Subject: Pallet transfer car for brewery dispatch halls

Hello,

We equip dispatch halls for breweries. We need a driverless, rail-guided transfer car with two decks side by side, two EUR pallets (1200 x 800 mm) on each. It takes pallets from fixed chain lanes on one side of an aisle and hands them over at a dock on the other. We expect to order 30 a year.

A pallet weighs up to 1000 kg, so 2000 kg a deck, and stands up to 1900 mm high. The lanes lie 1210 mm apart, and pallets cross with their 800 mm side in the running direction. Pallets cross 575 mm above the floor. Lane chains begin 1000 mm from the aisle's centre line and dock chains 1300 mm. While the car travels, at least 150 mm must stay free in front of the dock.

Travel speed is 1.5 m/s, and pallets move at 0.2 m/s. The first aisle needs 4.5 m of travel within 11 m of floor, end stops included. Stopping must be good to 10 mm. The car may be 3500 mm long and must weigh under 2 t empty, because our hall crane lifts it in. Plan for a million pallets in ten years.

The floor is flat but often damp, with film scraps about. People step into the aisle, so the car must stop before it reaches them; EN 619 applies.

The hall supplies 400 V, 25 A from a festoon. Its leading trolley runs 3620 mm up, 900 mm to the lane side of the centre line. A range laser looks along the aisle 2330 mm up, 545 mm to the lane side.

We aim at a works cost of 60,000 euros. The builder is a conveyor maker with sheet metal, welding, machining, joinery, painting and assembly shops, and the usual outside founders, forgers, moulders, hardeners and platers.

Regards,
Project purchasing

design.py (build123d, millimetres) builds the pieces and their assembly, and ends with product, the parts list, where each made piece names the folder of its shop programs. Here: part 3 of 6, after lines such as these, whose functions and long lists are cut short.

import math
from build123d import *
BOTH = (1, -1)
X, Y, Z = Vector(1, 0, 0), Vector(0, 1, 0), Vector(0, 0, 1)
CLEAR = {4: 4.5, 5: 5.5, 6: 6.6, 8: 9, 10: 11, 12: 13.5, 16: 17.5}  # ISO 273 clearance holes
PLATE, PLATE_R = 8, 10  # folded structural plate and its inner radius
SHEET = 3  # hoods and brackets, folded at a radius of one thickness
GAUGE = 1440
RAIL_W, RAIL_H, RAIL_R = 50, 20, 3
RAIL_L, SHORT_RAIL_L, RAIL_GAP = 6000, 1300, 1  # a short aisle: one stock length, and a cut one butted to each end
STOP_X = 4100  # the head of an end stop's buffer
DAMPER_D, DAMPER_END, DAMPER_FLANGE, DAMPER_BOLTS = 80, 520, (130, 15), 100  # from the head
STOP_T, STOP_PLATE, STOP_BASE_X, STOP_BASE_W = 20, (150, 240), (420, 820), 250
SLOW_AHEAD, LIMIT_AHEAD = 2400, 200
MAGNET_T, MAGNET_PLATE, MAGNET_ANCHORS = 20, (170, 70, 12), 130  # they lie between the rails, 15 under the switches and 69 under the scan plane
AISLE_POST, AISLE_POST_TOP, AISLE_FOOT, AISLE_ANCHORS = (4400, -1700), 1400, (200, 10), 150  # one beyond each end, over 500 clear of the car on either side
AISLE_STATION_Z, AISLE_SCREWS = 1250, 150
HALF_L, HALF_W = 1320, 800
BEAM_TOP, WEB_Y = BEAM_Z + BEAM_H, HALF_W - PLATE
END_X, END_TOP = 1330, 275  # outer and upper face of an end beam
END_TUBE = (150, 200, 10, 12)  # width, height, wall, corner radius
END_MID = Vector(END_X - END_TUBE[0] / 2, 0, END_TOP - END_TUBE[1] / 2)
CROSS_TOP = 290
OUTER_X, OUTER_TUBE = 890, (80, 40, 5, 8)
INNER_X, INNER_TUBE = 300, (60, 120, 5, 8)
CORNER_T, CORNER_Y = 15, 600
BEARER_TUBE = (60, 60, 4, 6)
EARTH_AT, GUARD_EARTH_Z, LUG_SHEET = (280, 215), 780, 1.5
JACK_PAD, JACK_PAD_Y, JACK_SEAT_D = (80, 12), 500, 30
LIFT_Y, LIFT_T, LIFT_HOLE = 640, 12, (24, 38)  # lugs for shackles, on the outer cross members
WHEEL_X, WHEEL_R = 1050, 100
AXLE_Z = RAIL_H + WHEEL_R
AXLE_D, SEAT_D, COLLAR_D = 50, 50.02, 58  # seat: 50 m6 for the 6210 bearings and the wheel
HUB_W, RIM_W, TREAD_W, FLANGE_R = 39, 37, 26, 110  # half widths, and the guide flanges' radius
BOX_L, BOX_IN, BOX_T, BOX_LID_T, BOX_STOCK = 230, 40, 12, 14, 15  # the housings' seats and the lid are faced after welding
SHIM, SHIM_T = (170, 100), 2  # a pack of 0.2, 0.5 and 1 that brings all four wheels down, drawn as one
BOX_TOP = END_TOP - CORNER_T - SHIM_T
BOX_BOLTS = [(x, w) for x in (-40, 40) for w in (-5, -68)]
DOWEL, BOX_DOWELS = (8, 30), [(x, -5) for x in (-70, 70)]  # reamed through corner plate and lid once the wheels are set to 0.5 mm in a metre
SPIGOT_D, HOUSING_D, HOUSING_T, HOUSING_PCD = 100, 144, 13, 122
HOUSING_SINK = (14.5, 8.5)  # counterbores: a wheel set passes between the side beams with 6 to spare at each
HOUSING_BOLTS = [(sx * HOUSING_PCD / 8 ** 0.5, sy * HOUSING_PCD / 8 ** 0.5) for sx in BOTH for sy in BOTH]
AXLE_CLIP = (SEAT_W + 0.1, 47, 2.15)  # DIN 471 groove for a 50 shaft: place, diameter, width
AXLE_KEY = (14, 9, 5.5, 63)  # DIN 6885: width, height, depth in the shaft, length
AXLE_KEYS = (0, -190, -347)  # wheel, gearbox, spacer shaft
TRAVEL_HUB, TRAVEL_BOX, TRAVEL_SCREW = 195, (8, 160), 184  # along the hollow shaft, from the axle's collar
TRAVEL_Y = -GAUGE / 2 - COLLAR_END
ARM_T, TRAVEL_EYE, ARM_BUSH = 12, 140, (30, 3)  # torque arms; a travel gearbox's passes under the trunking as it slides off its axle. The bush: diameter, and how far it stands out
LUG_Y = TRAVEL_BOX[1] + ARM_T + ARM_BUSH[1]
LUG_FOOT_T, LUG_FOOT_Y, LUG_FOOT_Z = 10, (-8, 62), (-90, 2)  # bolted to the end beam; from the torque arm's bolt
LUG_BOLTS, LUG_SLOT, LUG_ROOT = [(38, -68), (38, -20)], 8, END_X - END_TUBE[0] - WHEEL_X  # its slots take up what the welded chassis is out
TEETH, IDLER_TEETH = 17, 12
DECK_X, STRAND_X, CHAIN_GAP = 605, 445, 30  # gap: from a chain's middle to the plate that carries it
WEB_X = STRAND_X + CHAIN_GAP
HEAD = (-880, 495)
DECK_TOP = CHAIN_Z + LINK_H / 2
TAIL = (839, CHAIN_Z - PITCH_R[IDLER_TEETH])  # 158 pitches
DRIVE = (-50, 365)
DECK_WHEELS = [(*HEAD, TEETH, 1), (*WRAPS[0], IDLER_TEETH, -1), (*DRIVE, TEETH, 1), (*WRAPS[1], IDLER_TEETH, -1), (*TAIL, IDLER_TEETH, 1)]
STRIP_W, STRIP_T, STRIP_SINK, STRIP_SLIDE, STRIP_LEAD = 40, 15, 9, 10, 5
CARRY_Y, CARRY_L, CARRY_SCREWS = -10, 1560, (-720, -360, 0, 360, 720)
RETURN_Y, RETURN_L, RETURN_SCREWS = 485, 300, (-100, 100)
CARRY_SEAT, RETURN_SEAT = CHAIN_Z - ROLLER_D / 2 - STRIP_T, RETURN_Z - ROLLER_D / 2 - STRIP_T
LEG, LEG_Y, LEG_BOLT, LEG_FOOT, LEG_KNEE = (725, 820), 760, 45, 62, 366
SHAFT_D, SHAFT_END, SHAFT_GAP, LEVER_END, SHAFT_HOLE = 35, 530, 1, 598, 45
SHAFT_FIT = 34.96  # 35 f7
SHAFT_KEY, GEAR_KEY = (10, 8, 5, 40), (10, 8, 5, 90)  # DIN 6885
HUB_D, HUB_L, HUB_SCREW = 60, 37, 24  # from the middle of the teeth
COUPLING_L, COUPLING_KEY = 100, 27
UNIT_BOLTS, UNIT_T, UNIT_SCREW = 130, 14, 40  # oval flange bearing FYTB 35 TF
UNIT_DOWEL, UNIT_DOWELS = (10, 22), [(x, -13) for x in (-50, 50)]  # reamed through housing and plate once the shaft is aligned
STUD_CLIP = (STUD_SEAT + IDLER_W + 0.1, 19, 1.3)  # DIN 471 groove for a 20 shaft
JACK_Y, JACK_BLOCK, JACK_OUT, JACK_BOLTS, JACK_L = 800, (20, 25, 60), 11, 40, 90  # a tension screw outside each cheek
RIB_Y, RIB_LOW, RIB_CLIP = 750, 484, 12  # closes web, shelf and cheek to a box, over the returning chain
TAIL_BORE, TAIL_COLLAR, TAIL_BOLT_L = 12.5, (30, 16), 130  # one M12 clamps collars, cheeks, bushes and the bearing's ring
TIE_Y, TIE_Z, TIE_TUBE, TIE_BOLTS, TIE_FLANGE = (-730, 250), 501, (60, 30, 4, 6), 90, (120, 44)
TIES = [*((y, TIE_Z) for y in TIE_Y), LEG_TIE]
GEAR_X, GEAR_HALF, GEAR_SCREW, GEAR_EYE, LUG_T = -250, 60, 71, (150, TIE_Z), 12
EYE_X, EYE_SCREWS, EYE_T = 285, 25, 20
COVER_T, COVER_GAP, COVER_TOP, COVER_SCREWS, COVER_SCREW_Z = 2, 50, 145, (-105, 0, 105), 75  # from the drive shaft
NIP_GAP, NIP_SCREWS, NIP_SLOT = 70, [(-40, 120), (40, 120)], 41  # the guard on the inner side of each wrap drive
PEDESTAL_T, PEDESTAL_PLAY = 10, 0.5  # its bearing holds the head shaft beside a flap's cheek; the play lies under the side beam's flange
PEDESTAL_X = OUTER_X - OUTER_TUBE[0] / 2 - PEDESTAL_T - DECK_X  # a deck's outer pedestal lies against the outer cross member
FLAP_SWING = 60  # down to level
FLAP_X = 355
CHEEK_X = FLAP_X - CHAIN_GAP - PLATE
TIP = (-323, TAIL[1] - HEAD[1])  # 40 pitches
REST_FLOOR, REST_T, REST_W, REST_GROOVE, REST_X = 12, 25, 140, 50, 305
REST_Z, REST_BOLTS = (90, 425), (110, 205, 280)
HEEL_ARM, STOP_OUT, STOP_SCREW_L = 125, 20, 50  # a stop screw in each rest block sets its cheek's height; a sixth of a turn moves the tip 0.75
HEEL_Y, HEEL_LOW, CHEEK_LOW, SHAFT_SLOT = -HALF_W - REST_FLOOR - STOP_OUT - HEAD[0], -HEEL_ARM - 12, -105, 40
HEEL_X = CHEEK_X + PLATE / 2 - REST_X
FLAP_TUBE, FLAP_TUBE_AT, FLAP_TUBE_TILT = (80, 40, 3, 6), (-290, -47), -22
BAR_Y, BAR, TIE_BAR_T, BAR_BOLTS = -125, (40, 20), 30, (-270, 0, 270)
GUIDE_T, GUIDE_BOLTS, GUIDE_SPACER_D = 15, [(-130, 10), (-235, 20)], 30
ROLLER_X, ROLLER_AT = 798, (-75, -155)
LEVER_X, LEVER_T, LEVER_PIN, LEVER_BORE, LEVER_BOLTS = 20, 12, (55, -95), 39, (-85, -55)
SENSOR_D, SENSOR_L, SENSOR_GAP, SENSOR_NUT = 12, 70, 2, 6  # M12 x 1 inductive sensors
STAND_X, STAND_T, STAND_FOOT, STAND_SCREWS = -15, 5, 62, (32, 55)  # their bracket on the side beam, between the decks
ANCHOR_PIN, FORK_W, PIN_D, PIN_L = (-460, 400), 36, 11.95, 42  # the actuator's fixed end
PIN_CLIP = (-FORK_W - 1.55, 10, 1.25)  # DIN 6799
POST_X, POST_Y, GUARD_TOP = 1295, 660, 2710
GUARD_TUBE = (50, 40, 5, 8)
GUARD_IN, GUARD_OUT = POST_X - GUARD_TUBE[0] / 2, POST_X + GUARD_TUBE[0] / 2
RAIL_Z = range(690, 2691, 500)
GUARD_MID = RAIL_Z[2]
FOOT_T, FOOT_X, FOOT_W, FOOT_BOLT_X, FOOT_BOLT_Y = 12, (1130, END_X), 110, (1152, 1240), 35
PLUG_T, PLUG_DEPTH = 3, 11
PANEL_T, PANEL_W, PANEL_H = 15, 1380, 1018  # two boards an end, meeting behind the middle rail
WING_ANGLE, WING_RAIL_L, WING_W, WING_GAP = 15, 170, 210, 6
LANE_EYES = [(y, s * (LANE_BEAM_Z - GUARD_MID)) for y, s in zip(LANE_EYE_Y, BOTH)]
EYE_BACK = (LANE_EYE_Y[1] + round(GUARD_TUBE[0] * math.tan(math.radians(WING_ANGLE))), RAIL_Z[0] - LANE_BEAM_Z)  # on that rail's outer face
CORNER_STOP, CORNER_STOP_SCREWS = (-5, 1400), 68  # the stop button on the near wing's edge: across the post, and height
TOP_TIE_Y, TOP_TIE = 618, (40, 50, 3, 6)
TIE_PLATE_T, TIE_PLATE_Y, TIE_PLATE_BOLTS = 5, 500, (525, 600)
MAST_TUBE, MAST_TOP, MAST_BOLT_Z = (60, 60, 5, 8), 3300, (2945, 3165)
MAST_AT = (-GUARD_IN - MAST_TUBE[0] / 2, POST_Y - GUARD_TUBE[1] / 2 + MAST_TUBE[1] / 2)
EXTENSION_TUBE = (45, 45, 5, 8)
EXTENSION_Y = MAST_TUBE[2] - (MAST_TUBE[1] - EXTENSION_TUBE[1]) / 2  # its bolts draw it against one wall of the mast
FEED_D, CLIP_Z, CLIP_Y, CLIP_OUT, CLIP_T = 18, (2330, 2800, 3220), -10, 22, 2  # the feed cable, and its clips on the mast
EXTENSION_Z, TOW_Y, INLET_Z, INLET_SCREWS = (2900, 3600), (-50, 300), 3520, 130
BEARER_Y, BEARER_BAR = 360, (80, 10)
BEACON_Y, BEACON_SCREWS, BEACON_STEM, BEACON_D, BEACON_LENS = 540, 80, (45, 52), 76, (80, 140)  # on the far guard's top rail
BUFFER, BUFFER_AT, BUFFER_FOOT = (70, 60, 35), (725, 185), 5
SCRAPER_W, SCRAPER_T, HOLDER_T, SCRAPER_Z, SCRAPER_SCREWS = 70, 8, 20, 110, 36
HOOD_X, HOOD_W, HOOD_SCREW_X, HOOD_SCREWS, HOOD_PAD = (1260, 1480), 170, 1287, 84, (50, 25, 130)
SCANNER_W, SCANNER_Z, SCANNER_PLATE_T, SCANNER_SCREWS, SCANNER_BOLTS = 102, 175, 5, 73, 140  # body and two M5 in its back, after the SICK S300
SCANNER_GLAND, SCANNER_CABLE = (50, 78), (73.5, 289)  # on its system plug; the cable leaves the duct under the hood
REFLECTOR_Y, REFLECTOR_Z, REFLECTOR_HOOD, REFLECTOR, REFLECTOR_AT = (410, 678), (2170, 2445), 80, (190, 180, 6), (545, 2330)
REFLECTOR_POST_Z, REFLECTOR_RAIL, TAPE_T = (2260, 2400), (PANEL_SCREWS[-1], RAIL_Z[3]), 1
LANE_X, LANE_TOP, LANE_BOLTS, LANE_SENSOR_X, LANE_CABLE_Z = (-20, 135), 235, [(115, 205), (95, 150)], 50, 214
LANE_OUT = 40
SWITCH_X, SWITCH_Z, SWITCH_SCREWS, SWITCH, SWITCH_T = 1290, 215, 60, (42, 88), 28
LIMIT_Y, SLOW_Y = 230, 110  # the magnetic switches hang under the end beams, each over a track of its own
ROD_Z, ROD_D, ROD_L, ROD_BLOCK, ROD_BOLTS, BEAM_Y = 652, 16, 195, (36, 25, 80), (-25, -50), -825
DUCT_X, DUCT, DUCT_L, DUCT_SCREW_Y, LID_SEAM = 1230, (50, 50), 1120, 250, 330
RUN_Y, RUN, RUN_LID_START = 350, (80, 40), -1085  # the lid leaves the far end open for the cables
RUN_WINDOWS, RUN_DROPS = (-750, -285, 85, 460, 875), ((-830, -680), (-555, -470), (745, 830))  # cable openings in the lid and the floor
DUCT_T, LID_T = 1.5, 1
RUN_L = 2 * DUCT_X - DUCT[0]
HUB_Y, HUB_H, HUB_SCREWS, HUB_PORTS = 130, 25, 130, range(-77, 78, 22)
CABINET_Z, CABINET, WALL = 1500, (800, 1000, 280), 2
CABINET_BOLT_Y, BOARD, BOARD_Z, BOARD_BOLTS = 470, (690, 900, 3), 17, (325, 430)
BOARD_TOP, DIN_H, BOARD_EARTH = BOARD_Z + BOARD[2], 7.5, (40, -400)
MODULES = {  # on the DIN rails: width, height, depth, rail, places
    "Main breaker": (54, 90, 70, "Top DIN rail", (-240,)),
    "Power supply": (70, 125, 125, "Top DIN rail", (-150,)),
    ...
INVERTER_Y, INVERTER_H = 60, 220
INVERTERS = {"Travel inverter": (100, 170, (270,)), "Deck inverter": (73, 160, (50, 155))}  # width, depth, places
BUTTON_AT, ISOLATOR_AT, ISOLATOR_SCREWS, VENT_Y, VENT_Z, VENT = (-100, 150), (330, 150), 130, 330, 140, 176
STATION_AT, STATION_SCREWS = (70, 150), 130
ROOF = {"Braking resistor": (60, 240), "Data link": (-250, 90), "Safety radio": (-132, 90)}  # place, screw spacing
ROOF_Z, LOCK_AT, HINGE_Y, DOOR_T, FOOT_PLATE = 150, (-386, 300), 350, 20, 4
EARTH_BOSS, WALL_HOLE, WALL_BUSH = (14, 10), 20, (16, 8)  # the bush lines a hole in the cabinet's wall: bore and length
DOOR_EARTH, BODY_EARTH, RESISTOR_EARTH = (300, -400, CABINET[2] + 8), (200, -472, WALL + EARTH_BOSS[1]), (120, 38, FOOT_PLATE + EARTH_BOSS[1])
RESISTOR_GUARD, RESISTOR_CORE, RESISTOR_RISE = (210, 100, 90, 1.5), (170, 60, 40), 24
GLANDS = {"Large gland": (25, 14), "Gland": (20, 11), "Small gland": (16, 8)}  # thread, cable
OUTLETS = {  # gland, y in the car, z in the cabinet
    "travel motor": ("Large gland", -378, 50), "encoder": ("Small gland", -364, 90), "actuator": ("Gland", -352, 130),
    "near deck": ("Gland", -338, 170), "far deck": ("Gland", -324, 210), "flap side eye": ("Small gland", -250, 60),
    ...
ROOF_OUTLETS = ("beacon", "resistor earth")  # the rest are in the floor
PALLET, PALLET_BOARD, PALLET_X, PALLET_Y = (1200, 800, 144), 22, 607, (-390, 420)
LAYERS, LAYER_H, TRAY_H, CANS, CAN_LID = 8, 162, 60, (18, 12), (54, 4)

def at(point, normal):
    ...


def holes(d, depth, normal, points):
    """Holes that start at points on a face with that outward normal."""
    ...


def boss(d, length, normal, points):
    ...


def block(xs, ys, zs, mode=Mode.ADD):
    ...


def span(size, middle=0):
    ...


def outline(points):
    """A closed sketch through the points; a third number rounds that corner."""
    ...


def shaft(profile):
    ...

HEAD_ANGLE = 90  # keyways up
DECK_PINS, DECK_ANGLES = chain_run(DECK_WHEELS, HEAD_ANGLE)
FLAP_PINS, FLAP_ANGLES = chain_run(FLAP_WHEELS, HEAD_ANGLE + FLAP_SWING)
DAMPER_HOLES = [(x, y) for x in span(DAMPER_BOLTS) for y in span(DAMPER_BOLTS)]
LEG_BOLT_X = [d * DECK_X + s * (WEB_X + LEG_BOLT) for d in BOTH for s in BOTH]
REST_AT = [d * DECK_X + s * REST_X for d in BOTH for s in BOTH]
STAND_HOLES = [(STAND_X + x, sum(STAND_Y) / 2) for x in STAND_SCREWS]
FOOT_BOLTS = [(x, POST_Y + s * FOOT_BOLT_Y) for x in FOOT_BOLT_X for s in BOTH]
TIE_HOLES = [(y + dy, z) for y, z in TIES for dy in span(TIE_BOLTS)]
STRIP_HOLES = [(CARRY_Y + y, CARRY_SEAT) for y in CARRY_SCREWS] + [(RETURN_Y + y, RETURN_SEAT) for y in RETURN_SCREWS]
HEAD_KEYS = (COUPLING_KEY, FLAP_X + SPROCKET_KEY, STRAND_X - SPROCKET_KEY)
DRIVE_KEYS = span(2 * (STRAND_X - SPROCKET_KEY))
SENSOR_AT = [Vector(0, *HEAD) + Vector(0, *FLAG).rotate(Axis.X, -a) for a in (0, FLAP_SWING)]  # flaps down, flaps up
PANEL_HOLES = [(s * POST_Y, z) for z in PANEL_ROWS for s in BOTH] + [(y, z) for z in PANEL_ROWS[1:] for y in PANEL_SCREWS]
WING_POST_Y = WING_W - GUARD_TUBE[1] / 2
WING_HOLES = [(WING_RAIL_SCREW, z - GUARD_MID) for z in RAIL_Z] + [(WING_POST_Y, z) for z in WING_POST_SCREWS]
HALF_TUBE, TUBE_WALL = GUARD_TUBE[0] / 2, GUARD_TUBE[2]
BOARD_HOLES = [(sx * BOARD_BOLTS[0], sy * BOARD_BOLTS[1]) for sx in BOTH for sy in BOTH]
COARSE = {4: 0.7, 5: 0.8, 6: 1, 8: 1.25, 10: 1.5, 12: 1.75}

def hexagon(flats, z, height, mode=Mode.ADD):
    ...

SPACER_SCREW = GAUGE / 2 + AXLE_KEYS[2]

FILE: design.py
def make_reflector(thickness):
    with BuildPart() as reflector:
        block(span(REFLECTOR[0]), span(REFLECTOR[1]), (0, thickness))
    return reflector.part


def make_plug(section):
    w, h, wall, r = section
    with BuildPart() as plug:
        with BuildSketch():
            RectangleRounded(w, h, r)
        extrude(amount=PLUG_T)
        with BuildSketch():
            RectangleRounded(w - 2 * wall, h - 2 * wall, r - wall)
        extrude(amount=-PLUG_DEPTH)
    return plug.part


def trough(size, xs):
    block(xs, span(size[0]), (0, size[1]))
    block(xs, span(size[0] - 2 * DUCT_T), (DUCT_T, size[1]), Mode.SUBTRACT)


def trough_lid(size, xs, windows):
    block(xs, span(size[0] + 2 * LID_T), (size[1] - 8, size[1] + LID_T))
    block(xs, span(size[0]), (size[1] - 8, size[1]), Mode.SUBTRACT)
    for x in windows:
        block(span(100, x), span(size[0] - 8), (size[1], size[1] + LID_T), Mode.SUBTRACT)


def make_cross_duct():
    """Along its own X, with the car's middle on its +Y side."""
    with BuildPart() as duct:
        trough(DUCT, span(DUCT_L))
        for s in BOTH:
            block(span(RUN[0] - 2 * DUCT_T, s * RUN_Y), (0, DUCT[0]), (CROSS_TOP - END_TOP + DUCT_T, DUCT[1]), Mode.SUBTRACT)
        holes(CLEAR[5], DUCT_T, -Z, [(s * DUCT_SCREW_Y, 0, 0) for s in BOTH])
        block(span(16, SCANNER_CABLE[0]), (-DUCT[0], 0), (5, DUCT[1]), Mode.SUBTRACT)
    return duct.part


def make_cross_duct_lid(xs):
    with BuildPart() as lid:
        trough_lid(DUCT, xs, ())
        for s in BOTH:
            block(span(RUN[0] + 6, s * RUN_Y), (DUCT[0] / 2 - DUCT_T, DUCT[0]), (0, DUCT[1] + LID_T), Mode.SUBTRACT)
    return lid.part


RUN_SCREW_X = [s * x for s in BOTH for x in (INNER_X, OUTER_X)]


def make_long_duct():
    with BuildPart() as duct:
        trough(RUN, span(RUN_L))
        holes(CLEAR[5], DUCT_T, -Z, [(x, 0, 0) for x in RUN_SCREW_X])
        for xs in RUN_DROPS:
            block(xs, (-38, -4), (0, DUCT_T), Mode.SUBTRACT)
    return duct.part


def make_long_duct_lid():
    with BuildPart() as lid:
        trough_lid(RUN, (RUN_LID_START, RUN_L / 2 - 2), RUN_WINDOWS)
    return lid.part


def make_footed(foot, screws, body):
    """A unit with a foot plate that two M5 screws hold."""
    with BuildPart() as unit:
        block(span(screws + 18), span(foot), (0, FOOT_PLATE))
        block(span(body[0]), span(body[1]), (0, body[2]))
        holes(CLEAR[5], FOOT_PLATE, -Z, [(x, 0, 0) for x in span(screws)])
    return unit.part


def earth_boss(mouth, normal):
    d, high = EARTH_BOSS
    boss(d, high, -normal, [mouth])
    holes(6, high, normal, [mouth])

def make_braking_resistor():
    """The element stands clear of the roof on its terminal box, inside a slotted guard."""
    long, wide, high, sheet = RESISTOR_GUARD
    with BuildPart() as resistor:
        add(make_footed(wide, ROOF["Braking resistor"][1], (long, wide, high)))
        block(span(long - 2 * sheet), span(wide - 2 * sheet), (FOOT_PLATE, high - sheet), Mode.SUBTRACT)
        for x in range(-90, 91, 15):
            block(span(5, x), span(wide), (12, high - 12), Mode.SUBTRACT)
            block(span(5, x), span(wide - 24), (high - sheet, high), Mode.SUBTRACT)
        block(span(RESISTOR_CORE[1]), span(RESISTOR_CORE[1]), (FOOT_PLATE, RESISTOR_RISE))
        block(span(RESISTOR_CORE[0]), span(RESISTOR_CORE[1]), (RESISTOR_RISE, RESISTOR_RISE + RESISTOR_CORE[2]))
        earth_boss(RESISTOR_EARTH, Z)
    return resistor.part


def make_safety_radio():
    with BuildPart() as radio:
        add(make_footed(60, ROOF["Safety radio"][1], (70, 60, 60)))
        boss(12, 130, Z, [(0, 0, 60)])
    return radio.part


def mushroom(x, z, d):
    """The head of a stop button."""
    with Locations((x, 0, z)):
        Cylinder(d / 4, 12, align=(Align.CENTER, Align.CENTER, Align.MIN))
    with Locations((x, 0, z + 12)):
        Cone(d / 2, d / 2 - 4, 10, align=(Align.CENTER, Align.CENTER, Align.MIN))


def make_corner_stop():
    """Its X points up, and its plug down."""
    with BuildPart() as stop:
        add(make_footed(36, CORNER_STOP_SCREWS, (48, 36, 26)))
        mushroom(0, 26, 32)
        boss(12, 8, -X, [(-24, 11, 18)])
    return stop.part


def make_aisle_station():
    """Aerial, stop button, reset button and the socket for the hall's 24 V, from the top down."""
    with BuildPart() as station:
        add(make_footed(44, AISLE_SCREWS, (130, 80, 60)))
        mushroom(28, 60, 40)
        boss(29, 10, Z, [(-32, 0, 60)])
        boss(12, 100, X, [(65, 24, 40)])
        boss(14, 14, -X, [(-65, 24, 20)])
    return station.part


def make_beacon():
    (stem, neck), r, (seam, top) = BEACON_STEM, BEACON_D / 2, BEACON_LENS
    with BuildPart() as beacon:
        shaft([(stem / 2 - 1, 0), (stem / 2 - 1, neck), (r, neck + 6), (r, seam), (r - 2, seam), (r - 2, top)])
        fillet(beacon.edges().filter_by(GeomType.CIRCLE).sort_by(Axis.Z)[-1], 12)
        block(span(BEACON_SCREWS + 18), span(stem), (0, FOOT_PLATE))
        holes(CLEAR[5], FOOT_PLATE, -Z, [(x, 0, 0) for x in span(BEACON_SCREWS)])
    return beacon.part


def make_control_station():
    """The key switch, and under it the pendant's socket."""
    with BuildPart() as station:
        add(make_footed(60, STATION_SCREWS, (110, 70, 55)))
        for x, d, high in ((24, 29, 14), (-24, 26, 20)):
            boss(d, high, Z, [(x, 0, 55)])
        block(span(20, 24), span(3), (69, 90))
    return station.part


def make_supply_inlet():
    with BuildPart() as inlet:
        block(span(INLET_SCREWS + 20), span(44), (0, FOOT_PLATE))
        block(span(105), span(70), (FOOT_PLATE, 70))
        boss(58, 60, Z, [(0, 0, 70)])
        holes(CLEAR[5], FOOT_PLATE, -Z, [(x, 0, 0) for x in span(INLET_SCREWS)])
    return inlet.part


def make_feed_clip():
    middle = Vector(-CLIP_OUT, 7.5, FEED_D / 2 + CLIP_T)
    with BuildPart() as clip:
        block((-CLIP_OUT, 8), span(15), (0, CLIP_T))
        boss(FEED_D + 2 * CLIP_T - 0.2, 15, -Y, [middle])
        holes(FEED_D, 15, Y, [middle])
        holes(CLEAR[5], CLIP_T, -Z, [(0, 0, 0)])
    return clip.part


def make_isolator():
    with BuildPart() as isolator:
        block(span(ISOLATOR_SCREWS + 18), span(60), (0, FOOT_PLATE))
        block(span(110), span(90), (0, 75))
        boss(60, 6, Z, [(0, 0, 75)])
        block(span(58), span(12), (81, 102))
        holes(CLEAR[5], FOOT_PLATE, -Z, [(x, 0, 0) for x in span(ISOLATOR_SCREWS)])
    return isolator.part


# Control cabinet

def on_wall(side, y, z):
    """A place on the cabinet's right or left wall, with its X upward."""
    return Plane((side * CABINET[0] / 2, y, z), x_dir=Y, z_dir=side * X).location


BUTTONS = [on_wall(s, *BUTTON_AT) for s in BOTH]
VENTS = [on_wall(s, s * VENT_Y, VENT_Z) for s in BOTH]
ISOLATOR = on_wall(-1, *ISOLATOR_AT)
STATION = on_wall(1, *STATION_AT)
ON_ROOF = {name: Plane((x, CABINET[1] / 2, ROOF_Z), x_dir=X, z_dir=Y).location for name, (x, _) in ROOF.items()}
GLAND_AT = {name: at((-y, s * CABINET[1] / 2, z), s * Y) for name, (_, y, z) in OUTLETS.items() for s in [1 if name in ROOF_OUTLETS else -1]}
WALL_UNITS = [ISOLATOR, STATION, *ON_ROOF.values()]
VENT_HOLES = [(s * (VENT / 2 + 9),) * 2 for s in BOTH]
CABINET_HOLES = [(sx * BEARER_Y, sy * CABINET_BOLT_Y) for sx in BOTH for sy in BOTH]
UNIT_NUTS = [p * Pos(x, 0, 0) for p, screws in ((ISOLATOR, ISOLATOR_SCREWS), (STATION, STATION_SCREWS)) for x in span(screws)] + [ON_ROOF[n] * Pos(x, 0, 0) for n in ROOF for x in span(ROOF[n][1])]
VENT_NUTS = [vent * Pos(x, y, 0) for vent in VENTS for x, y in VENT_HOLES]
LOCK_NUTS = [Pos(LOCK_AT[0], s * LOCK_AT[1], CABINET[2]) for s in BOTH]
CABINET_THREADS = [  # place, diameter, pitch, length
    *((p, m, COARSE[m], 10) for m, places in ((5, UNIT_NUTS), (4, VENT_NUTS), (6, LOCK_NUTS)) for p in places),
    *((Pos(x, y, BOARD_Z), 8, COARSE[8], BOARD_Z - WALL) for x, y in BOARD_HOLES),
    *((GLAND_AT[n], GLANDS[OUTLETS[n][0]][0], 1.5, 6) for n in OUTLETS)]
KNUCKLE = (CABINET[0] / 2 + 7, CABINET[2] + 8)


def make_cabinet():
    wide, high, deep = CABINET
    with BuildPart() as cabinet:
        block(span(wide), span(high), (0, deep))
        block(span(wide - 2 * WALL), span(high - 2 * WALL), (WALL, deep - WALL), Mode.SUBTRACT)
        block(span(wide - 50), span(high - 30), (WALL, deep), Mode.SUBTRACT)
        for place, d, _, length in CABINET_THREADS:
            with Locations(place):
                Cylinder(d / 2 + 3, length, align=(Align.CENTER, Align.CENTER, Align.MAX))
                Cylinder(d / 2, length, align=(Align.CENTER, Align.CENTER, Align.MAX), mode=Mode.SUBTRACT)
        for places, d in ((BUTTONS, 22.5), (WALL_UNITS, WALL_HOLE)):
            with Locations(*places):
                Cylinder(d / 2, 2 * WALL, mode=Mode.SUBTRACT)
        with Locations(*VENTS):
            Box(VENT, VENT, 2 * WALL, mode=Mode.SUBTRACT)
        holes(CLEAR[8], WALL, -Z, [(x, y, 0) for x, y in CABINET_HOLES])
        earth_boss(BODY_EARTH, Z)
        for y in (HINGE_Y, -HINGE_Y):
            block((wide / 2, KNUCKLE[0] + 4), (y - 40, y), (deep - 20, KNUCKLE[1]))
            boss(12, 40, -Y, [(KNUCKLE[0], y, KNUCKLE[1])])
            boss(6, 25, Y, [(KNUCKLE[0], y, KNUCKLE[1])])
    return cabinet.part


def make_cabinet_door():
    wide, high, deep = CABINET
    with BuildPart() as door:
        block(span(wide - 4), span(high - 4), (deep, deep + DOOR_T))
        block(span(wide - 8), span(high - 8), (deep, deep + DOOR_T - WALL), Mode.SUBTRACT)
        boss(14, DOOR_T, Z, [p.position for p in LOCK_NUTS])
        holes(CLEAR[6], DOOR_T, -Z, [p.position for p in LOCK_NUTS])
        earth_boss(DOOR_EARTH, -Z)
        for y in (HINGE_Y, -HINGE_Y):
            block((wide / 2 - 2, KNUCKLE[0]), (y, y + 40), span(8, KNUCKLE[1]))
            boss(12, 40, Y, [(KNUCKLE[0], y, KNUCKLE[1])])
            holes(6.2, 28, -Y, [(KNUCKLE[0], y, KNUCKLE[1])])
    return door.part


def make_din_rail(length):
    """EN 60715, 35 x 7.5."""
    half = [(13.5, 0), (13.5, DIN_H - 1), (17.5, DIN_H - 1), (17.5, DIN_H), (12.5, DIN_H), (12.5, 1)]
    with BuildPart() as rail:
        extrude(Plane.YZ * outline(half + [(-y, z) for y, z in reversed(half)]), length / 2, both=True)
        holes(CLEAR[5], 1, -Z, [(x, 0, 0) for x in span(length - 24)])
    return rail.part


def make_module(name):
    """A unit that clips on a DIN rail."""
    wide, high, deep = MODULES[name][:3]
    half = [(17.6, DIN_H), (17.6, DIN_H - 1.1), (17, DIN_H - 1.1), (18.5, 3.5), (high / 2, 3.5), (high / 2, deep - 12), (high / 4, deep - 12), (high / 4, deep)]
    with BuildPart() as module:
        extrude(Plane.YZ * outline(half + [(-y, z) for y, z in reversed(half)]), wide / 2, both=True)
    return module.part


def make_inverter(name):
    wide, deep, _ = INVERTERS[name]
    with BuildPart() as inverter:
        block(span(wide), span(INVERTER_H + 44), (0, SHEET))
        block(span(wide), span(INVERTER_H), (SHEET, deep))
        block(span(wide - 24), (20, 90), (deep, deep + 6))
        for k in range(-2, 3):
            block(span(7, k * wide / 6), span(INVERTER_H), (6, 36), Mode.SUBTRACT)
        holes(CLEAR[5], SHEET, -Z, [(0, y, 0) for y in span(INVERTER_H + 24)])
    return inverter.part


def make_vent(depth):
    with BuildPart() as vent:
        block(span(VENT + 34), span(VENT + 34), (0, FOOT_PLATE))
        block(span(VENT - 2), span(VENT - 2), (-depth, 0))
        for k in range(-6, 7):
            block(span(8, 12 * k), span(VENT - 16), (-depth, FOOT_PLATE), Mode.SUBTRACT)
        holes(CLEAR[4], FOOT_PLATE, -Z, [(x, y, 0) for x, y in VENT_HOLES])
    return vent.part


def make_stop_button():
    with BuildPart() as button:
        shaft([(10, -55), (10, -16), (11, -16), (11, 0), (15, 0), (15, 12), (10, 12), (10, 20), (20, 20), (20, 27), (12, 32)])
    return button.part


def make_earth_lug():
    with BuildPart() as lug:
        boss(14, LUG_SHEET, Z, [(0, 0, 0)])
        block(span(7), (0, 14), (0, LUG_SHEET))
        boss(7, 12, Y, [(0, 12, 3.5)])
        holes(CLEAR[6], LUG_SHEET, -Z, [(0, 0, 0)])
    return lug.part


def make_gland(name):
    thread, cable = GLANDS[name]
    with BuildPart() as gland:
        shaft([(thread / 2, -8), (thread / 2, 4), (thread / 2 + 2, 8), (thread / 2 + 2, 22), (cable / 2 + 2, 28)])
        hexagon(thread + 4, 0, 4)
        holes(cable, 36, Z, [(0, 0, 28)])
    return gland.part


# The load

def make_pallet():
    long, wide, high = PALLET
    runners = [((wide - 100) / 2, 100), (0, 145), ((100 - wide) / 2, 100)]
    blocks = [(long - 145) / 2, 0, (145 - long) / 2]
    with BuildPart() as pallet:
        for y, w in runners:
            block(span(long), span(w, y), (0, PALLET_BOARD))
            for x in blocks:
                block(span(145, x), span(w, y), (PALLET_BOARD, high - 2 * PALLET_BOARD))
        for x in blocks:
            block(span(145, x), span(wide), (high - 2 * PALLET_BOARD, high - PALLET_BOARD))
        for k in range(-2, 3):
            block(span(long), span(100 if k % 2 else 145, k * (wide - 145) / 4), (high - PALLET_BOARD, high))
    return pallet.part


def make_tray_stack():
    long, wide, _ = PALLET
    pitch, top = long / CANS[0], LAYERS * LAYER_H
    with BuildPart() as stack:
        with BuildSketch():
            RectangleRounded(long - 16, wide - 16, 30)
            with GridLocations(pitch, wide - pitch, CANS[0], 2):
                Circle(pitch / 2 - 1)
            with GridLocations(long - pitch, pitch, 2, CANS[1] - 2):
                Circle(pitch / 2 - 1)
        extrude(amount=top)
        with BuildSketch(*[Plane.XY.offset(k * LAYER_H) for k in range(LAYERS)]):
            RectangleRounded(long, wide, 15)
        extrude(amount=TRAY_H)
        with BuildSketch(Plane.XY.offset(1)):
            RectangleRounded(long - 18, wide - 18, 29)
        extrude(amount=top - 2, mode=Mode.SUBTRACT)
        with BuildSketch(Plane.XY.offset(top)):
            with GridLocations(pitch, pitch, *CANS):
                Circle(CAN_LID[0] / 2)
        extrude(amount=CAN_LID[1])
    return stack.part


# Where every copy lies. A screw, ring or plug comes in along its own Z

def upright(point, normal):
    return Plane(Vector(point), x_dir=Z.cross(normal), z_dir=normal).location


def spin(x, centre, side, angle=0):
    """On an axis along X through centre (y, z), turned by angle."""
    return Plane((x, *centre), x_dir=Y.rotate(Axis.X, angle), z_dir=side * X).location


def flanged(x, centre, side):
    """A flange bearing's place, with its dowels below the shaft."""
    return spin(x, centre, side, 90 - 90 * side)


def each(frames, places):
    return [frame * place for frame in frames for place in places]


def keyed(key, d, zs):
    return [Pos(d / 2 - key[2], 0, z) for z in zs]


def set_screws(d, length, zs, way=Y):
    return [at(way * (d / 2 + length) + Z * z, way) for z in zs]


ENDS = [Location(), Rot(0, 0, 180)]
CORNERS = [(sx, sy) for sx in (-1, 1) for sy in (-1, 1)]  # the far axle first
TRAVEL_RANGE = STOP_X - END_X - BUFFER[2]
STOPS = [Pos(sx * STOP_X, sy * BUFFER_AT[0], 0) * Rot(0, 0, 90 - 90 * sx) for sx, sy in CORNERS]
DAMPERS = each(STOPS, [upright((DAMPER_END, 0, BUFFER_AT[1]), -X)])
SWITCHES = [end * Plane((END_MID.X, y, END_TOP - END_TUBE[1]), x_dir=-Y, z_dir=-Z).location for end, y in ((ENDS[0], LIMIT_Y), (ENDS[1], LIMIT_Y), (ENDS[1], SLOW_Y))]
TRIPS = [Pos(switch.position.X + s * (TRAVEL_RANGE - ahead), switch.position.Y, 0)
         for switch, sides, ahead in zip(SWITCHES, ([1], [-1], BOTH), (LIMIT_AHEAD, LIMIT_AHEAD, SLOW_AHEAD)) for s in sides]
MAGNETS = each(TRIPS, [Pos(0, 0, MAGNET_PLATE[2])])
AISLE_POSTS = each(ENDS, [Pos(*AISLE_POST, 0)])
AISLE_STATIONS = each(AISLE_POSTS, [Plane((0, -BEARER_TUBE[1] / 2, AISLE_STATION_Z), x_dir=Z, z_dir=-Y).location])
WHEELS = [Plane((sx * WHEEL_X, sy * GAUGE / 2, AXLE_Z), x_dir=Z, z_dir=sy * Y).location for sx, sy in CORNERS]
LIDS = [Pos(sx * WHEEL_X, sy * GAUGE / 2, BOX_TOP) * Rot(0, 0, 90 - 90 * sy) for sx, sy in CORNERS]


def beside_wheels(w):
    """Inboard, then outboard of each wheel."""
    return [upright((sx * WHEEL_X, sy * (GAUGE / 2 + f * w), AXLE_Z), sy * f * Y) for sx, sy in CORNERS for f in (-1, 1)]


TRAVELS = each(ENDS, [Pos(-WHEEL_X, TRAVEL_Y, AXLE_Z)])
TRAVEL_OUTPUTS = each(TRAVELS, [Plane((0, 0, 0), x_dir=Z, z_dir=Y).location])
TRAVEL_LUGS = each(TRAVELS, [Pos(0, LUG_Y, TRAVEL_EYE)])
LUG_WASHERS = each(TRAVEL_LUGS, [at((LUG_FOOT_T - LUG_ROOT, y, z), X) for y, z in LUG_BOLTS])
SPACERS = each(ENDS, [Plane((-WHEEL_X, 0, AXLE_Z), x_dir=Z, z_dir=Y).location])
DECKS = [Pos(d * DECK_X, 0, 0) for d in BOTH]
FLAP = Pos(0, *HEAD) * Rot(-FLAP_SWING, 0, 0)
FLAPS = [deck * FLAP for deck in DECKS]
DRIVE_ANGLE = DECK_ANGLES[2]
HEAD_HALVES = each(DECKS, [spin(0, HEAD, s, HEAD_ANGLE) for s in BOTH])
DRIVE_SHAFTS = each(DECKS, [spin(0, DRIVE, 1, DRIVE_ANGLE)])
HEAD_SPROCKETS = each(DECKS, [spin(s * x, HEAD, s * f, HEAD_ANGLE) for x, f in ((FLAP_X, 1), (STRAND_X, -1)) for s in BOTH])
DRIVE_SPROCKETS = each(DECKS, [spin(s * STRAND_X, DRIVE, -s, DRIVE_ANGLE) for s in BOTH])
COUPLINGS = HEAD_HALVES[::2]
GEAR_OUTPUTS = each(DECKS, [spin(GEAR_X, DRIVE, 1, DRIVE_ANGLE)])
PLATE_UNITS = each(DECKS, [flanged(s * (WEB_X + PLATE), c, s) for s in BOTH for c in (HEAD, DRIVE)]) + each(FLAPS, [flanged(s * CHEEK_X, (0, 0), -s) for s in BOTH])
PEDESTAL_UNITS = each(DECKS, [flanged(s * PEDESTAL_X, HEAD, -s) for s in BOTH])
UNITS = PLATE_UNITS + PEDESTAL_UNITS
INSERTS = [Plane(unit.position, x_dir=Z, z_dir=Plane(unit).z_dir).location for unit in UNITS]
IDLER_AT = [(w[:2], angle) for w, angle in zip(DECK_WHEELS, DECK_ANGLES) if w[2] == IDLER_TEETH]
IDLERS = each(DECKS, [spin(s * STRAND_X, c, -s, a) for s in BOTH for c, a in IDLER_AT]) + each(FLAPS, [spin(s * FLAP_X, TIP, s, FLAP_ANGLES[1]) for s in BOTH])
ROLLERS = [FLAP * spin(s * (ROLLER_X + CHAIN_GAP), ROLLER_AT, s) for s in BOTH]
STUDS = [p * Pos(0, 0, -CHAIN_GAP) for p in IDLERS + ROLLERS if p not in IDLERS[2:12:3]]  # wrap idlers, flap tips and dock rollers
TAKE_UPS = range(8, 12)  # the studs that sit in slots
STRANDS = [(d * DECK_X, s) for d in BOTH for s in BOTH]
TAIL_SIDES = [(x + s * STRAND_X, s * f) for x, s in STRANDS for f in BOTH]  # the web's side of each chain, then the cheek's
TAIL_OUT = CHAIN_GAP + PLATE
TAIL_COLLARS = [at((x + s * TAIL_OUT, *TAIL), s * X) for x, s in TAIL_SIDES]
JACKS = [upright((x + s * TAIL_OUT, JACK_Y, TAIL[1]), s * X) for x, s in TAIL_SIDES]
JACK_TIP = TAIL[0] - TAIL_COLLAR[0] / 2
COVERS = [Pos(d * (DECK_X + WEB_X + PLATE + COVER_GAP), *DRIVE) * Rot(0, 0, 90 - 90 * d) for d in BOTH]
NIP_GUARDS = [Pos(x + s * (WEB_X - NIP_GAP), *DRIVE) * Rot(0, 0, 90 + 90 * s) for x, s in STRANDS]
EYES = each(DECKS, [upright((EYE_X, y + TIE_TUBE[0] / 2, TIE_Z), Y) for y in TIE_Y])
RESTS = [upright((x, -HALF_W, 0), -Y) for x in REST_AT]
HEEL_STOPS = each(DECKS, [at((s * (REST_X + HEEL_X), -HALF_W, HEAD[1] - HEEL_ARM), Y) for s in BOTH])  # on the rest blocks' backs
PIN_AT = [Vector(LEVER_X, *ANCHOR_PIN), (FLAP * Pos(LEVER_X, *LEVER_PIN)).position]
ROD_WAY = (PIN_AT[1] - PIN_AT[0]).normalized()
ACTUATOR = [Plane(p, x_dir=ROD_WAY, z_dir=ROD_WAY.cross(X)).location for p in PIN_AT]
PINS = [Plane(p + X * FORK_W / 2, x_dir=-Z, z_dir=X).location for p in PIN_AT]
WINGS = [Pos(POST_X + 1, POST_Y + GUARD_TUBE[1] / 2, GUARD_MID) * Rot(0, 0, -WING_ANGLE),
         Pos(MAST_AT[0] + 5, MAST_AT[1] + MAST_TUBE[1] / 2, GUARD_MID) * Rot(0, 180, 0) * Rot(0, 0, -WING_ANGLE)]
WING_PANELS = each(WINGS, [Plane((-HALF_TUBE, 0, 0), x_dir=Z, z_dir=-X).location])
WING_RAILS = each(WINGS, [Pos(0, 0, z - GUARD_MID) for z in RAIL_Z])  # the far wing stands on its head, so its last rail is its lowest
WING_POSTS = each(WINGS, [Pos(0, WING_POST_Y, 0)])
WING_REFLECTOR = WING_PANELS[0] * Pos(*LANE_EYES[0][::-1], 0)
WING_EYE = WING_RAILS[-1] * Plane((HALF_TUBE, *EYE_BACK), x_dir=Y, z_dir=X).location
CORNER_BUTTON = WING_POSTS[0] * Plane((CORNER_STOP[0], GUARD_TUBE[1] / 2, CORNER_STOP[1] - GUARD_MID), x_dir=Z, z_dir=Y).location
PANELS = each(ENDS, [upright((GUARD_IN, 0, GUARD_MID), -X) * Rot(0, 0, a) for a in (0, 180)])
FEET = each(ENDS, [Pos(POST_X, s * POST_Y, END_TOP) for s in BOTH])
TIE_PLATES = each(ENDS, [Pos(GUARD_OUT + TIE_PLATE_T / 2, s * TOP_TIE_Y, RAIL_Z[-1]) * Rot(0, 0, 90 - 90 * s) for s in BOTH])
MAST = Pos(*MAST_AT, 0)
EXTENSION = MAST * Pos(0, EXTENSION_Y, 0)
FEED_CLIPS = [MAST * upright((-MAST_TUBE[0] / 2, CLIP_Y, z), -X) for z in CLIP_Z]
TIE_NUTS = each(ENDS, [at((GUARD_OUT, s * y, RAIL_Z[-1]), X) for s in BOTH for y in TIE_PLATE_BOLTS])
MAST_NUTS = [EXTENSION * at((0, -EXTENSION_TUBE[1] / 2, z), -Y) for z in MAST_BOLT_Z]
TOW_ARM = EXTENSION * Pos(0, 0, EXTENSION_Z[1] + EXTENSION_TUBE[1] / 2)
INLET = EXTENSION * Plane((0, EXTENSION_TUBE[1] / 2, INLET_Z), x_dir=Z, z_dir=Y).location
BUFFERS = each(ENDS, [upright((END_X, s * BUFFER_AT[0], BUFFER_AT[1]), X) for s in BOTH])
SCRAPERS = each(ENDS, [upright((END_X, s * GAUGE / 2, SCRAPER_Z), X) for s in BOTH])
SCANNER_PLATES = each(ENDS, [upright((END_X, 0, SCANNER_Z), X)])
SCANNERS = each(ENDS, [Pos(END_X + SCANNER_PLATE_T, 0, SCANNER_Z)])
HOODS = each(ENDS, [Pos(HOOD_SCREW_X, 0, END_TOP + HOOD_PAD[1])])
STATION_SENSORS = [upright((s * x, side * HALF_W, SWITCH_Z), side * Y) for x, side in ((SWITCH_X, -1), (DECK_X, 1)) for s in BOTH]  # two for the dock, and one for each deck's lane
FLAP_SENSORS = [at(p + X * (LEVER_X - LEVER_T / 2 - SENSOR_GAP), -X) for p in SENSOR_AT]
BEACON = Pos(-POST_X, BEACON_Y, GUARD_TOP) * Rot(0, 0, 90)
LANE_SENSOR = Pos(LANE_SENSOR_X, -HALF_W - LANE_OUT, LANE_TOP - SHEET) * Rot(180, 0, 0)
HOLDERS = [upright((s * POST_X, -POST_Y - GUARD_TUBE[1] / 2, ROD_Z), -Y) for s in BOTH]
HOLDER_NUTS = each(HOLDERS, [Pos(0, y, 0) for y in ROD_BOLTS])
ROD_UNITS = [upright((s * POST_X, BEAM_Y, ROD_Z), -Y) for s in BOTH]
DUCTS = each(ENDS, [Pos(DUCT_X, 0, END_TOP) * Rot(0, 0, 90)])
RUNS = [Pos(0, s * RUN_Y, CROSS_TOP) for s in BOTH]
HUBS = [Pos(s * INNER_X, HUB_Y, CROSS_TOP) for s in (-1, 1)]
CAB = upright((-GUARD_OUT - BEARER_BAR[1], 0, CABINET_Z), -X)
EARTHS = [CAB * Pos(*BOARD_EARTH, BOARD_TOP), upright((END_TUBE[0] - END_X, *EARTH_AT), X),
          upright((-GUARD_OUT - BEARER_BAR[1], BEARER_Y, GUARD_EARTH_Z), -X), CAB * Pos(DOOR_EARTH) * Rot(0, 180, 0),
          CAB * Pos(BODY_EARTH) * Rot(0, 0, 90), CAB * ON_ROOF["Braking resistor"] * Pos(RESISTOR_EARTH) * Rot(0, 0, -90)]  # mounting plate, chassis, far guard, door, cabinet, braking resistor
LOADS = [Pos(d * PALLET_X, y, DECK_TOP) for d in BOTH for y in PALLET_Y]

PLACES = {
    "Rail": [Pos(0, s * GAUGE / 2, RAIL_H / 2) for s in (-1, 1)],
    "Short rail": [Pos(sx * ((RAIL_L + SHORT_RAIL_L) / 2 + RAIL_GAP), sy * GAUGE / 2, RAIL_H / 2) for sx, sy in CORNERS],
    "Stop base": STOPS,
    "Buffer plate": DAMPERS,
    "End stop": each(STOPS, [Pos(DAMPER_END + STOP_T, 0, STOP_T)]),
    "Stop buffer": DAMPERS,
    "Stop buffer ram": DAMPERS,
    "End stop bolt": each(DAMPERS, [Pos(x, y, DAMPER_FLANGE[1]) for x, y in DAMPER_HOLES]),
    "Magnet plate": TRIPS,
    "Switch magnet": MAGNETS,
    "Magnet screw": each(MAGNETS, [Pos(x, 0, MAGNET_T) for x in span(SWITCH_SCREWS)]),
    "Aisle post foot": AISLE_POSTS,
    "Aisle post": AISLE_POSTS,
    "Post plug": each(AISLE_POSTS, [Pos(0, 0, AISLE_POST_TOP)]),
    "Aisle stop station": AISLE_STATIONS,
    "Station screw": each(AISLE_STATIONS, [Pos(x, 0, FOOT_PLATE) for x in span(AISLE_SCREWS)]),
    "Flap side beam": [Pos(0, -HALF_W, 0)],
    "Lane side beam": [Pos(0, HALF_W, 0) * Rot(0, 0, 180)],
    "End beam": each(ENDS, [Pos(END_MID)]),
    "Outer cross member": [Pos(s * OUTER_X, 0, CROSS_TOP - OUTER_TUBE[1] / 2) for s in BOTH],
    "Inner cross member": [Pos(s * INNER_X, 0, CROSS_TOP - INNER_TUBE[1] / 2) for s in BOTH],
    "Corner plate": [Plane((sx * WHEEL_X, sy * GAUGE / 2, END_TOP - CORNER_T / 2), x_dir=sx * X, z_dir=sx * sy * Z).location for sx, sy in CORNERS],
    "Head pedestal": each(DECKS, [Pos(s * (PEDESTAL_X + PEDESTAL_T / 2), 0, 0) for s in BOTH]),
    "Actuator bearer": [Pos(0, ANCHOR_PIN[0], CROSS_TOP - BEARER_TUBE[1] / 2)],
    "Actuator lug": [Pos(PIN_AT[0])],
    "Jack pad": each(ENDS, [at((END_MID.X, s * JACK_PAD_Y, END_TOP - END_TUBE[1]), -Z) for s in BOTH]),
    "Lifting lug": each(ENDS, [Pos(OUTER_X, s * LIFT_Y, CROSS_TOP) for s in BOTH]),
    "Travel lug": TRAVEL_LUGS,
    "Travel lug foot": each(TRAVEL_LUGS, [Pos(-LUG_ROOT, 0, 0)]),
    "Lug washer": LUG_WASHERS,
    "Lug bolt, thread lock": each(LUG_WASHERS, [Pos(0, 0, 2)]),
    "Wheel box cheek": beside_wheels(BOX_IN),
    "Wheel box lid": LIDS,
    "Wheel shim": LIDS,
    "Wheel box bolt, thread lock": each(LIDS, [Pos(x, w, SHIM_T + CORNER_T) for x, w in BOX_BOLTS]),
    "Wheel box dowel": each(LIDS, [Pos(x, w, SHIM_T + CORNER_T - DOWEL[1]) for x, w in BOX_DOWELS]),
    "Plain wheel": WHEELS[::2],
    "Flanged wheel": WHEELS[1::2],
    "Drive axle": WHEELS,
    "Axle key": each(WHEELS, keyed(AXLE_KEY, AXLE_D, AXLE_KEYS[:1])) + each(WHEELS, keyed(AXLE_KEY, AXLE_D, AXLE_KEYS[2:])) + each(WHEELS[::3], keyed(AXLE_KEY, AXLE_D, AXLE_KEYS[1:2])),
    "Axle circlip": each(WHEELS, [Pos(0, 0, AXLE_CLIP[0])]),
    "Bearing housing": beside_wheels(BOX_IN + BOX_T),
    "Housing bolt, thread lock": each(beside_wheels(BOX_IN + BOX_T), [Pos(x, y, HOUSING_T - HOUSING_SINK[1]) for x, y in HOUSING_BOLTS]),
    "Wheel bearing outer ring": beside_wheels(HUB_W),
    "Wheel bearing inner ring": beside_wheels(HUB_W),
    "Travel motor": TRAVELS,
    "Travel motor output": TRAVEL_OUTPUTS,
    "Spacer shaft": SPACERS,

    "Axle set screw, thread lock": [place * screw for pair in zip(TRAVEL_OUTPUTS, SPACERS) for place, zs in zip(pair, ([TRAVEL_SCREW], span(2 * SPACER_SCREW))) for screw in set_screws(AXLE_D - 0.02, 12, zs)],
    "Torque arm bolt, thread lock": each(DECKS, [at((GEAR_X - GEAR_HALF, *GEAR_EYE), X)]),
    "Travel arm bolt, thread lock": each(TRAVELS, [at((0, TRAVEL_BOX[1] - ARM_BUSH[1], TRAVEL_EYE), -Y)]),
    "Right strand": each(DECKS, [Pos(WEB_X, 0, 0)]),
    "Left strand": each(DECKS, [Pos(-WEB_X, 0, 0)]),
    "Tail rib": [Pos(x + s * STRAND_X, RIB_Y, 0) for x, s in STRANDS],
    "Tail cheek": [Pos(x + s * (CHAIN_GAP + PLATE / 2) - PLATE / 2, 0, 0) for x, s in TAIL_SIDES[1::2]],
    "Strand bolt": [Pos(x, s * LEG_Y, BEAM_TOP + PLATE) for x in LEG_BOLT_X for s in BOTH],
    "Strand nut": [at((x, s * LEG_Y, BEAM_TOP - PLATE), -Z) for x in LEG_BOLT_X for s in BOTH],
    "Carry strip": [Pos(x + s * STRAND_X, CARRY_Y, CARRY_SEAT) * Rot(0, 0, 90) for x, s in STRANDS],
    "Return strip": [Pos(x + s * STRAND_X, RETURN_Y, RETURN_SEAT) * Rot(0, 0, 90) for x, s in STRANDS],
    "Strip screw": [Pos(x + s * STRAND_X, y, z + STRIP_T - STRIP_SINK) for x, s in STRANDS for y, z in STRIP_HOLES],
    "Deck tie": each(DECKS, [Pos(0, y, z) for y, z in TIES]),
    "Tie flange": each(DECKS, [upright((s * (WEB_X - PLATE), y, z), s * X) for y, z in TIES for s in BOTH]),
    "Tie bolt, thread lock": [at((x + s * (WEB_X + PLATE), y, z), s * X) for x, s in STRANDS for y, z in TIE_HOLES],
    "Deck lug": each(DECKS, [Pos(GEAR_X - GEAR_HALF - ARM_T, *GEAR_EYE)]),
    "Outer head shaft": HEAD_HALVES[::3],
    "Inner head shaft": HEAD_HALVES[1:3],
    "Drive shaft": DRIVE_SHAFTS,
    "Head key": each(HEAD_HALVES, keyed(SHAFT_KEY, SHAFT_D, HEAD_KEYS)),
    "Drive key": each(DRIVE_SHAFTS, keyed(SHAFT_KEY, SHAFT_D, DRIVE_KEYS)),
    "Gearbox key": each(DRIVE_SHAFTS, keyed(GEAR_KEY, SHAFT_D, [GEAR_X])),
    "Coupling": COUPLINGS,
    "Coupling set screw, thread lock": each(COUPLINGS, set_screws(SHAFT_FIT, 12, [COUPLING_KEY, -COUPLING_KEY])),
    "Sprocket": HEAD_SPROCKETS + DRIVE_SPROCKETS,
    "Sprocket set screw, thread lock": each(HEAD_SPROCKETS + DRIVE_SPROCKETS, set_screws(SHAFT_FIT, 12, [HUB_SCREW])),
    "Deck motor": each(DECKS, [Pos(GEAR_X, *DRIVE)]),
    "Deck motor output": GEAR_OUTPUTS,
    "Gearbox set screw, thread lock": each(GEAR_OUTPUTS, set_screws(SHAFT_FIT, 12, [GEAR_SCREW])),
    "Flange bearing": UNITS,
    "Flange bearing insert": INSERTS,
    "Bearing set screw": each(INSERTS, set_screws(SHAFT_FIT, 8, [UNIT_SCREW], X)),
    "Bearing bolt": [unit * at((x, 0, -t), -Z) for units, t in ((PLATE_UNITS, PLATE), (PEDESTAL_UNITS, PEDESTAL_T)) for unit in units for x in span(UNIT_BOLTS)],
    "Bearing nut": each(UNITS, [Pos(x, 0, UNIT_T) for x in span(UNIT_BOLTS)]),
    "Bearing dowel": each(UNITS, [Pos(x, y, UNIT_T - UNIT_DOWEL[1]) for x, y in UNIT_DOWELS]),
    "Idler stud": STUDS,
    "Stud bolt, thread lock": [p * at((0, 0, -PLATE - 2.5 * (k in TAKE_UPS)), -Z) for k, p in enumerate(STUDS)],
    "Take-up washer": [STUDS[k] * at((0, 0, -PLATE), -Z) for k in TAKE_UPS],
    "Stud circlip": each(STUDS, [Pos(0, 0, STUD_CLIP[0])]),
    "Idler sprocket": IDLERS,
    "Idler bearing ring": IDLERS,
    "Tail bush": [at((x + s * CHAIN_GAP, *TAIL), -s * X) for x, s in TAIL_SIDES],
    "Take-up collar": TAIL_COLLARS,
    "Tail bolt": each(TAIL_COLLARS[::2], [Pos(0, 0, TAIL_COLLAR[1])]),
    "Tail nut": each(TAIL_COLLARS[1::2], [Pos(0, 0, TAIL_COLLAR[1])]),
    "Take-up block": JACKS,
    "Take-up bolt, thread lock": each(JACKS, [Pos(0, y, JACK_BLOCK[0]) for y in span(JACK_BOLTS)]),
    "Tension screw": [upright((x + s * (TAIL_OUT + JACK_OUT), JACK_TIP - JACK_L, TAIL[1]), -Y) * Rot(0, 0, 30) for x, s in TAIL_SIDES],
    "Tension nut": [upright((x + s * (TAIL_OUT + JACK_OUT), JACK_Y - JACK_BLOCK[1] / 2, TAIL[1]), -Y) * Rot(0, 0, 30) for x, s in TAIL_SIDES],
    "Deck chain": [Pos(x + s * STRAND_X, 0, 0) for x, s in STRANDS],
    "Drive cover": COVERS,
    "Cover spacer": each(COVERS, [at((-COVER_GAP, y, COVER_SCREW_Z), X) for y in COVER_SCREWS]),
    "Cover screw": each(COVERS, [at((COVER_T, y, COVER_SCREW_Z), X) for y in COVER_SCREWS]),
    "Nip guard": NIP_GUARDS,
    "Nip guard spacer": each(NIP_GUARDS, [at((-NIP_GAP, y, z), X) for y, z in NIP_SCREWS]),
    "Nip guard bolt": each(NIP_GUARDS, [at((COVER_T, y, z), X) for y, z in NIP_SCREWS]),
    "Load photo-eye": EYES,
    "Photo-eye screw": each(EYES, [Pos(x, 0, EYE_T) for x in span(EYE_SCREWS)]),
    "Flap cheek": each(FLAPS, [Pos(s * (CHEEK_X + PLATE / 2), 0, 0) for s in BOTH]),
    "Flap tube": each(FLAPS, [Pos(0, *FLAP_TUBE_AT) * Rot(FLAP_TUBE_TILT, 0, 0)]),
    "Flap bar": each(FLAPS, [Pos(0, BAR_Y, CHEEK_LOW + BAR[1] / 2)]),
    "Chain guide": each(FLAPS, [Pos(s * FLAP_X, 0, 0) for s in BOTH]),
    "Guide spacer": each(FLAPS, [spin(s * (CHEEK_X + PLATE), c, s) for s in BOTH for c in GUIDE_BOLTS]),
    "Guide bolt, thread lock": each(FLAPS, [spin(s * CHEEK_X, c, -s) for s in BOTH for c in GUIDE_BOLTS]),
    "Flap chain": each(FLAPS, [Pos(s * FLAP_X, 0, 0) for s in BOTH]),
    "Tie bar": [FLAP * Pos(0, BAR_Y, CHEEK_LOW - TIE_BAR_T / 2)],
    "Tie bar bolt, thread lock": each(FLAPS, [at((x, BAR_Y, CHEEK_LOW - TIE_BAR_T), -Z) for x in BAR_BOLTS]),
    "Roller lug": [FLAP * Pos(s * (ROLLER_X - PLATE / 2), 0, 0) for s in BOTH],
    "Dock roller": ROLLERS,
    "Dock roller ring": ROLLERS,
    "Lever lug": [FLAP * Pos(LEVER_X + LEVER_T / 2, 0, 0)],
    "Flap lever": [FLAP * Pos(LEVER_X, 0, 0)],
    "Lever bush": [FLAP * spin(LEVER_X - LEVER_T / 2, (0, 0), 1)],
    "Lever bolt, thread lock": [FLAP * spin(LEVER_X - LEVER_T / 2, (BAR_Y, z), -1) for z in LEVER_BOLTS],
    "Flap actuator": ACTUATOR[:1],
    "Flap actuator rod": ACTUATOR[1:],
    "Actuator pin": PINS,
    "Pin clip": each(PINS, [Pos(0, 0, PIN_CLIP[0]) * Rot(0, 0, 180)]),
    "Flap sensor bracket": [Pos(STAND_X, 0, 0)],
    "Sensor bracket bolt, thread lock": [Pos(x, y, BEAM_TOP + STAND_T) for x, y in STAND_HOLES],
    "Flap sensor": FLAP_SENSORS,
    "Sensor nut": [at(p + X * x, way) for p in SENSOR_AT for x, way in ((STAND_X, -X), (STAND_X + STAND_T, X))],
    "Rest block": RESTS,
    "Rest block bolt, thread lock": each(RESTS, [Pos(0, y, REST_FLOOR) for y in REST_BOLTS]),
    "Stop screw": each(HEEL_STOPS, [Pos(0, 0, STOP_SCREW_L - REST_FLOOR - STOP_OUT)]),
    "Stop screw nut": HEEL_STOPS,
    "Guard post": [end * Pos(POST_X, s * POST_Y, 0) for end, s in zip(ENDS, (-1, 1))],
    "Reflector post": [Pos(POST_X, POST_Y, 0)],
    "Mast": [MAST],
    "Mast collar": [MAST * Pos(0, 0, MAST_TOP)],
    "Guard rail": [end * Pos(POST_X, 0, RAIL_Z[k]) for end, ks in zip(ENDS, ((0, 1), (0, 1, 3))) for k in ks],
    "Middle rail": each(ENDS, [Pos(POST_X, 0, GUARD_MID)]),
    "Reflector rail": [Pos(POST_X, 0, REFLECTOR_RAIL[1])],
    "Top rail": [Pos(POST_X, 0, RAIL_Z[-1])],
    "Beacon rail": [ENDS[1] * Pos(POST_X, 0, RAIL_Z[-1])],
    "Wing rail": WING_RAILS[:-1],
    "Eye rail": WING_RAILS[-1:],
    "Button post": WING_POSTS[:1],
    "Wing post": WING_POSTS[1:],
    "Tube plug": [Pos(sx * POST_X, sy * POST_Y, GUARD_TOP - PLUG_T) for sx, sy in ((1, -1), (1, 1), (-1, -1))]
                 + each(WING_POSTS, [Rot(a, 0, 0) * Pos(0, 0, GUARD_TOP - PLUG_T - GUARD_MID) for a in (0, 180)]),
    "Guard foot": FEET,
    "Foot bolt, thread lock": each(FEET, [Pos(x - POST_X, y - POST_Y, FOOT_T) for x, y in FOOT_BOLTS]),
    "Gusset": each(FEET, [Pos(-HALF_TUBE, 0, FOOT_T)]),
    "Guard panel": PANELS,
    "Panel screw": each(PANELS, [Pos(x, y, PANEL_T) for x, y in PANEL_HOLES]),
    "Wing panel": WING_PANELS[:1],
    "Far wing panel": WING_PANELS[1:],
    "Wing screw": each(WING_PANELS, [Pos(z, y, PANEL_T) for y, z in WING_HOLES]),
    "Overhead tie": [Pos(0, s * TOP_TIE_Y, GUARD_TOP + TOP_TIE[1] / 2) for s in BOTH],
    "Tie plate": TIE_PLATES,
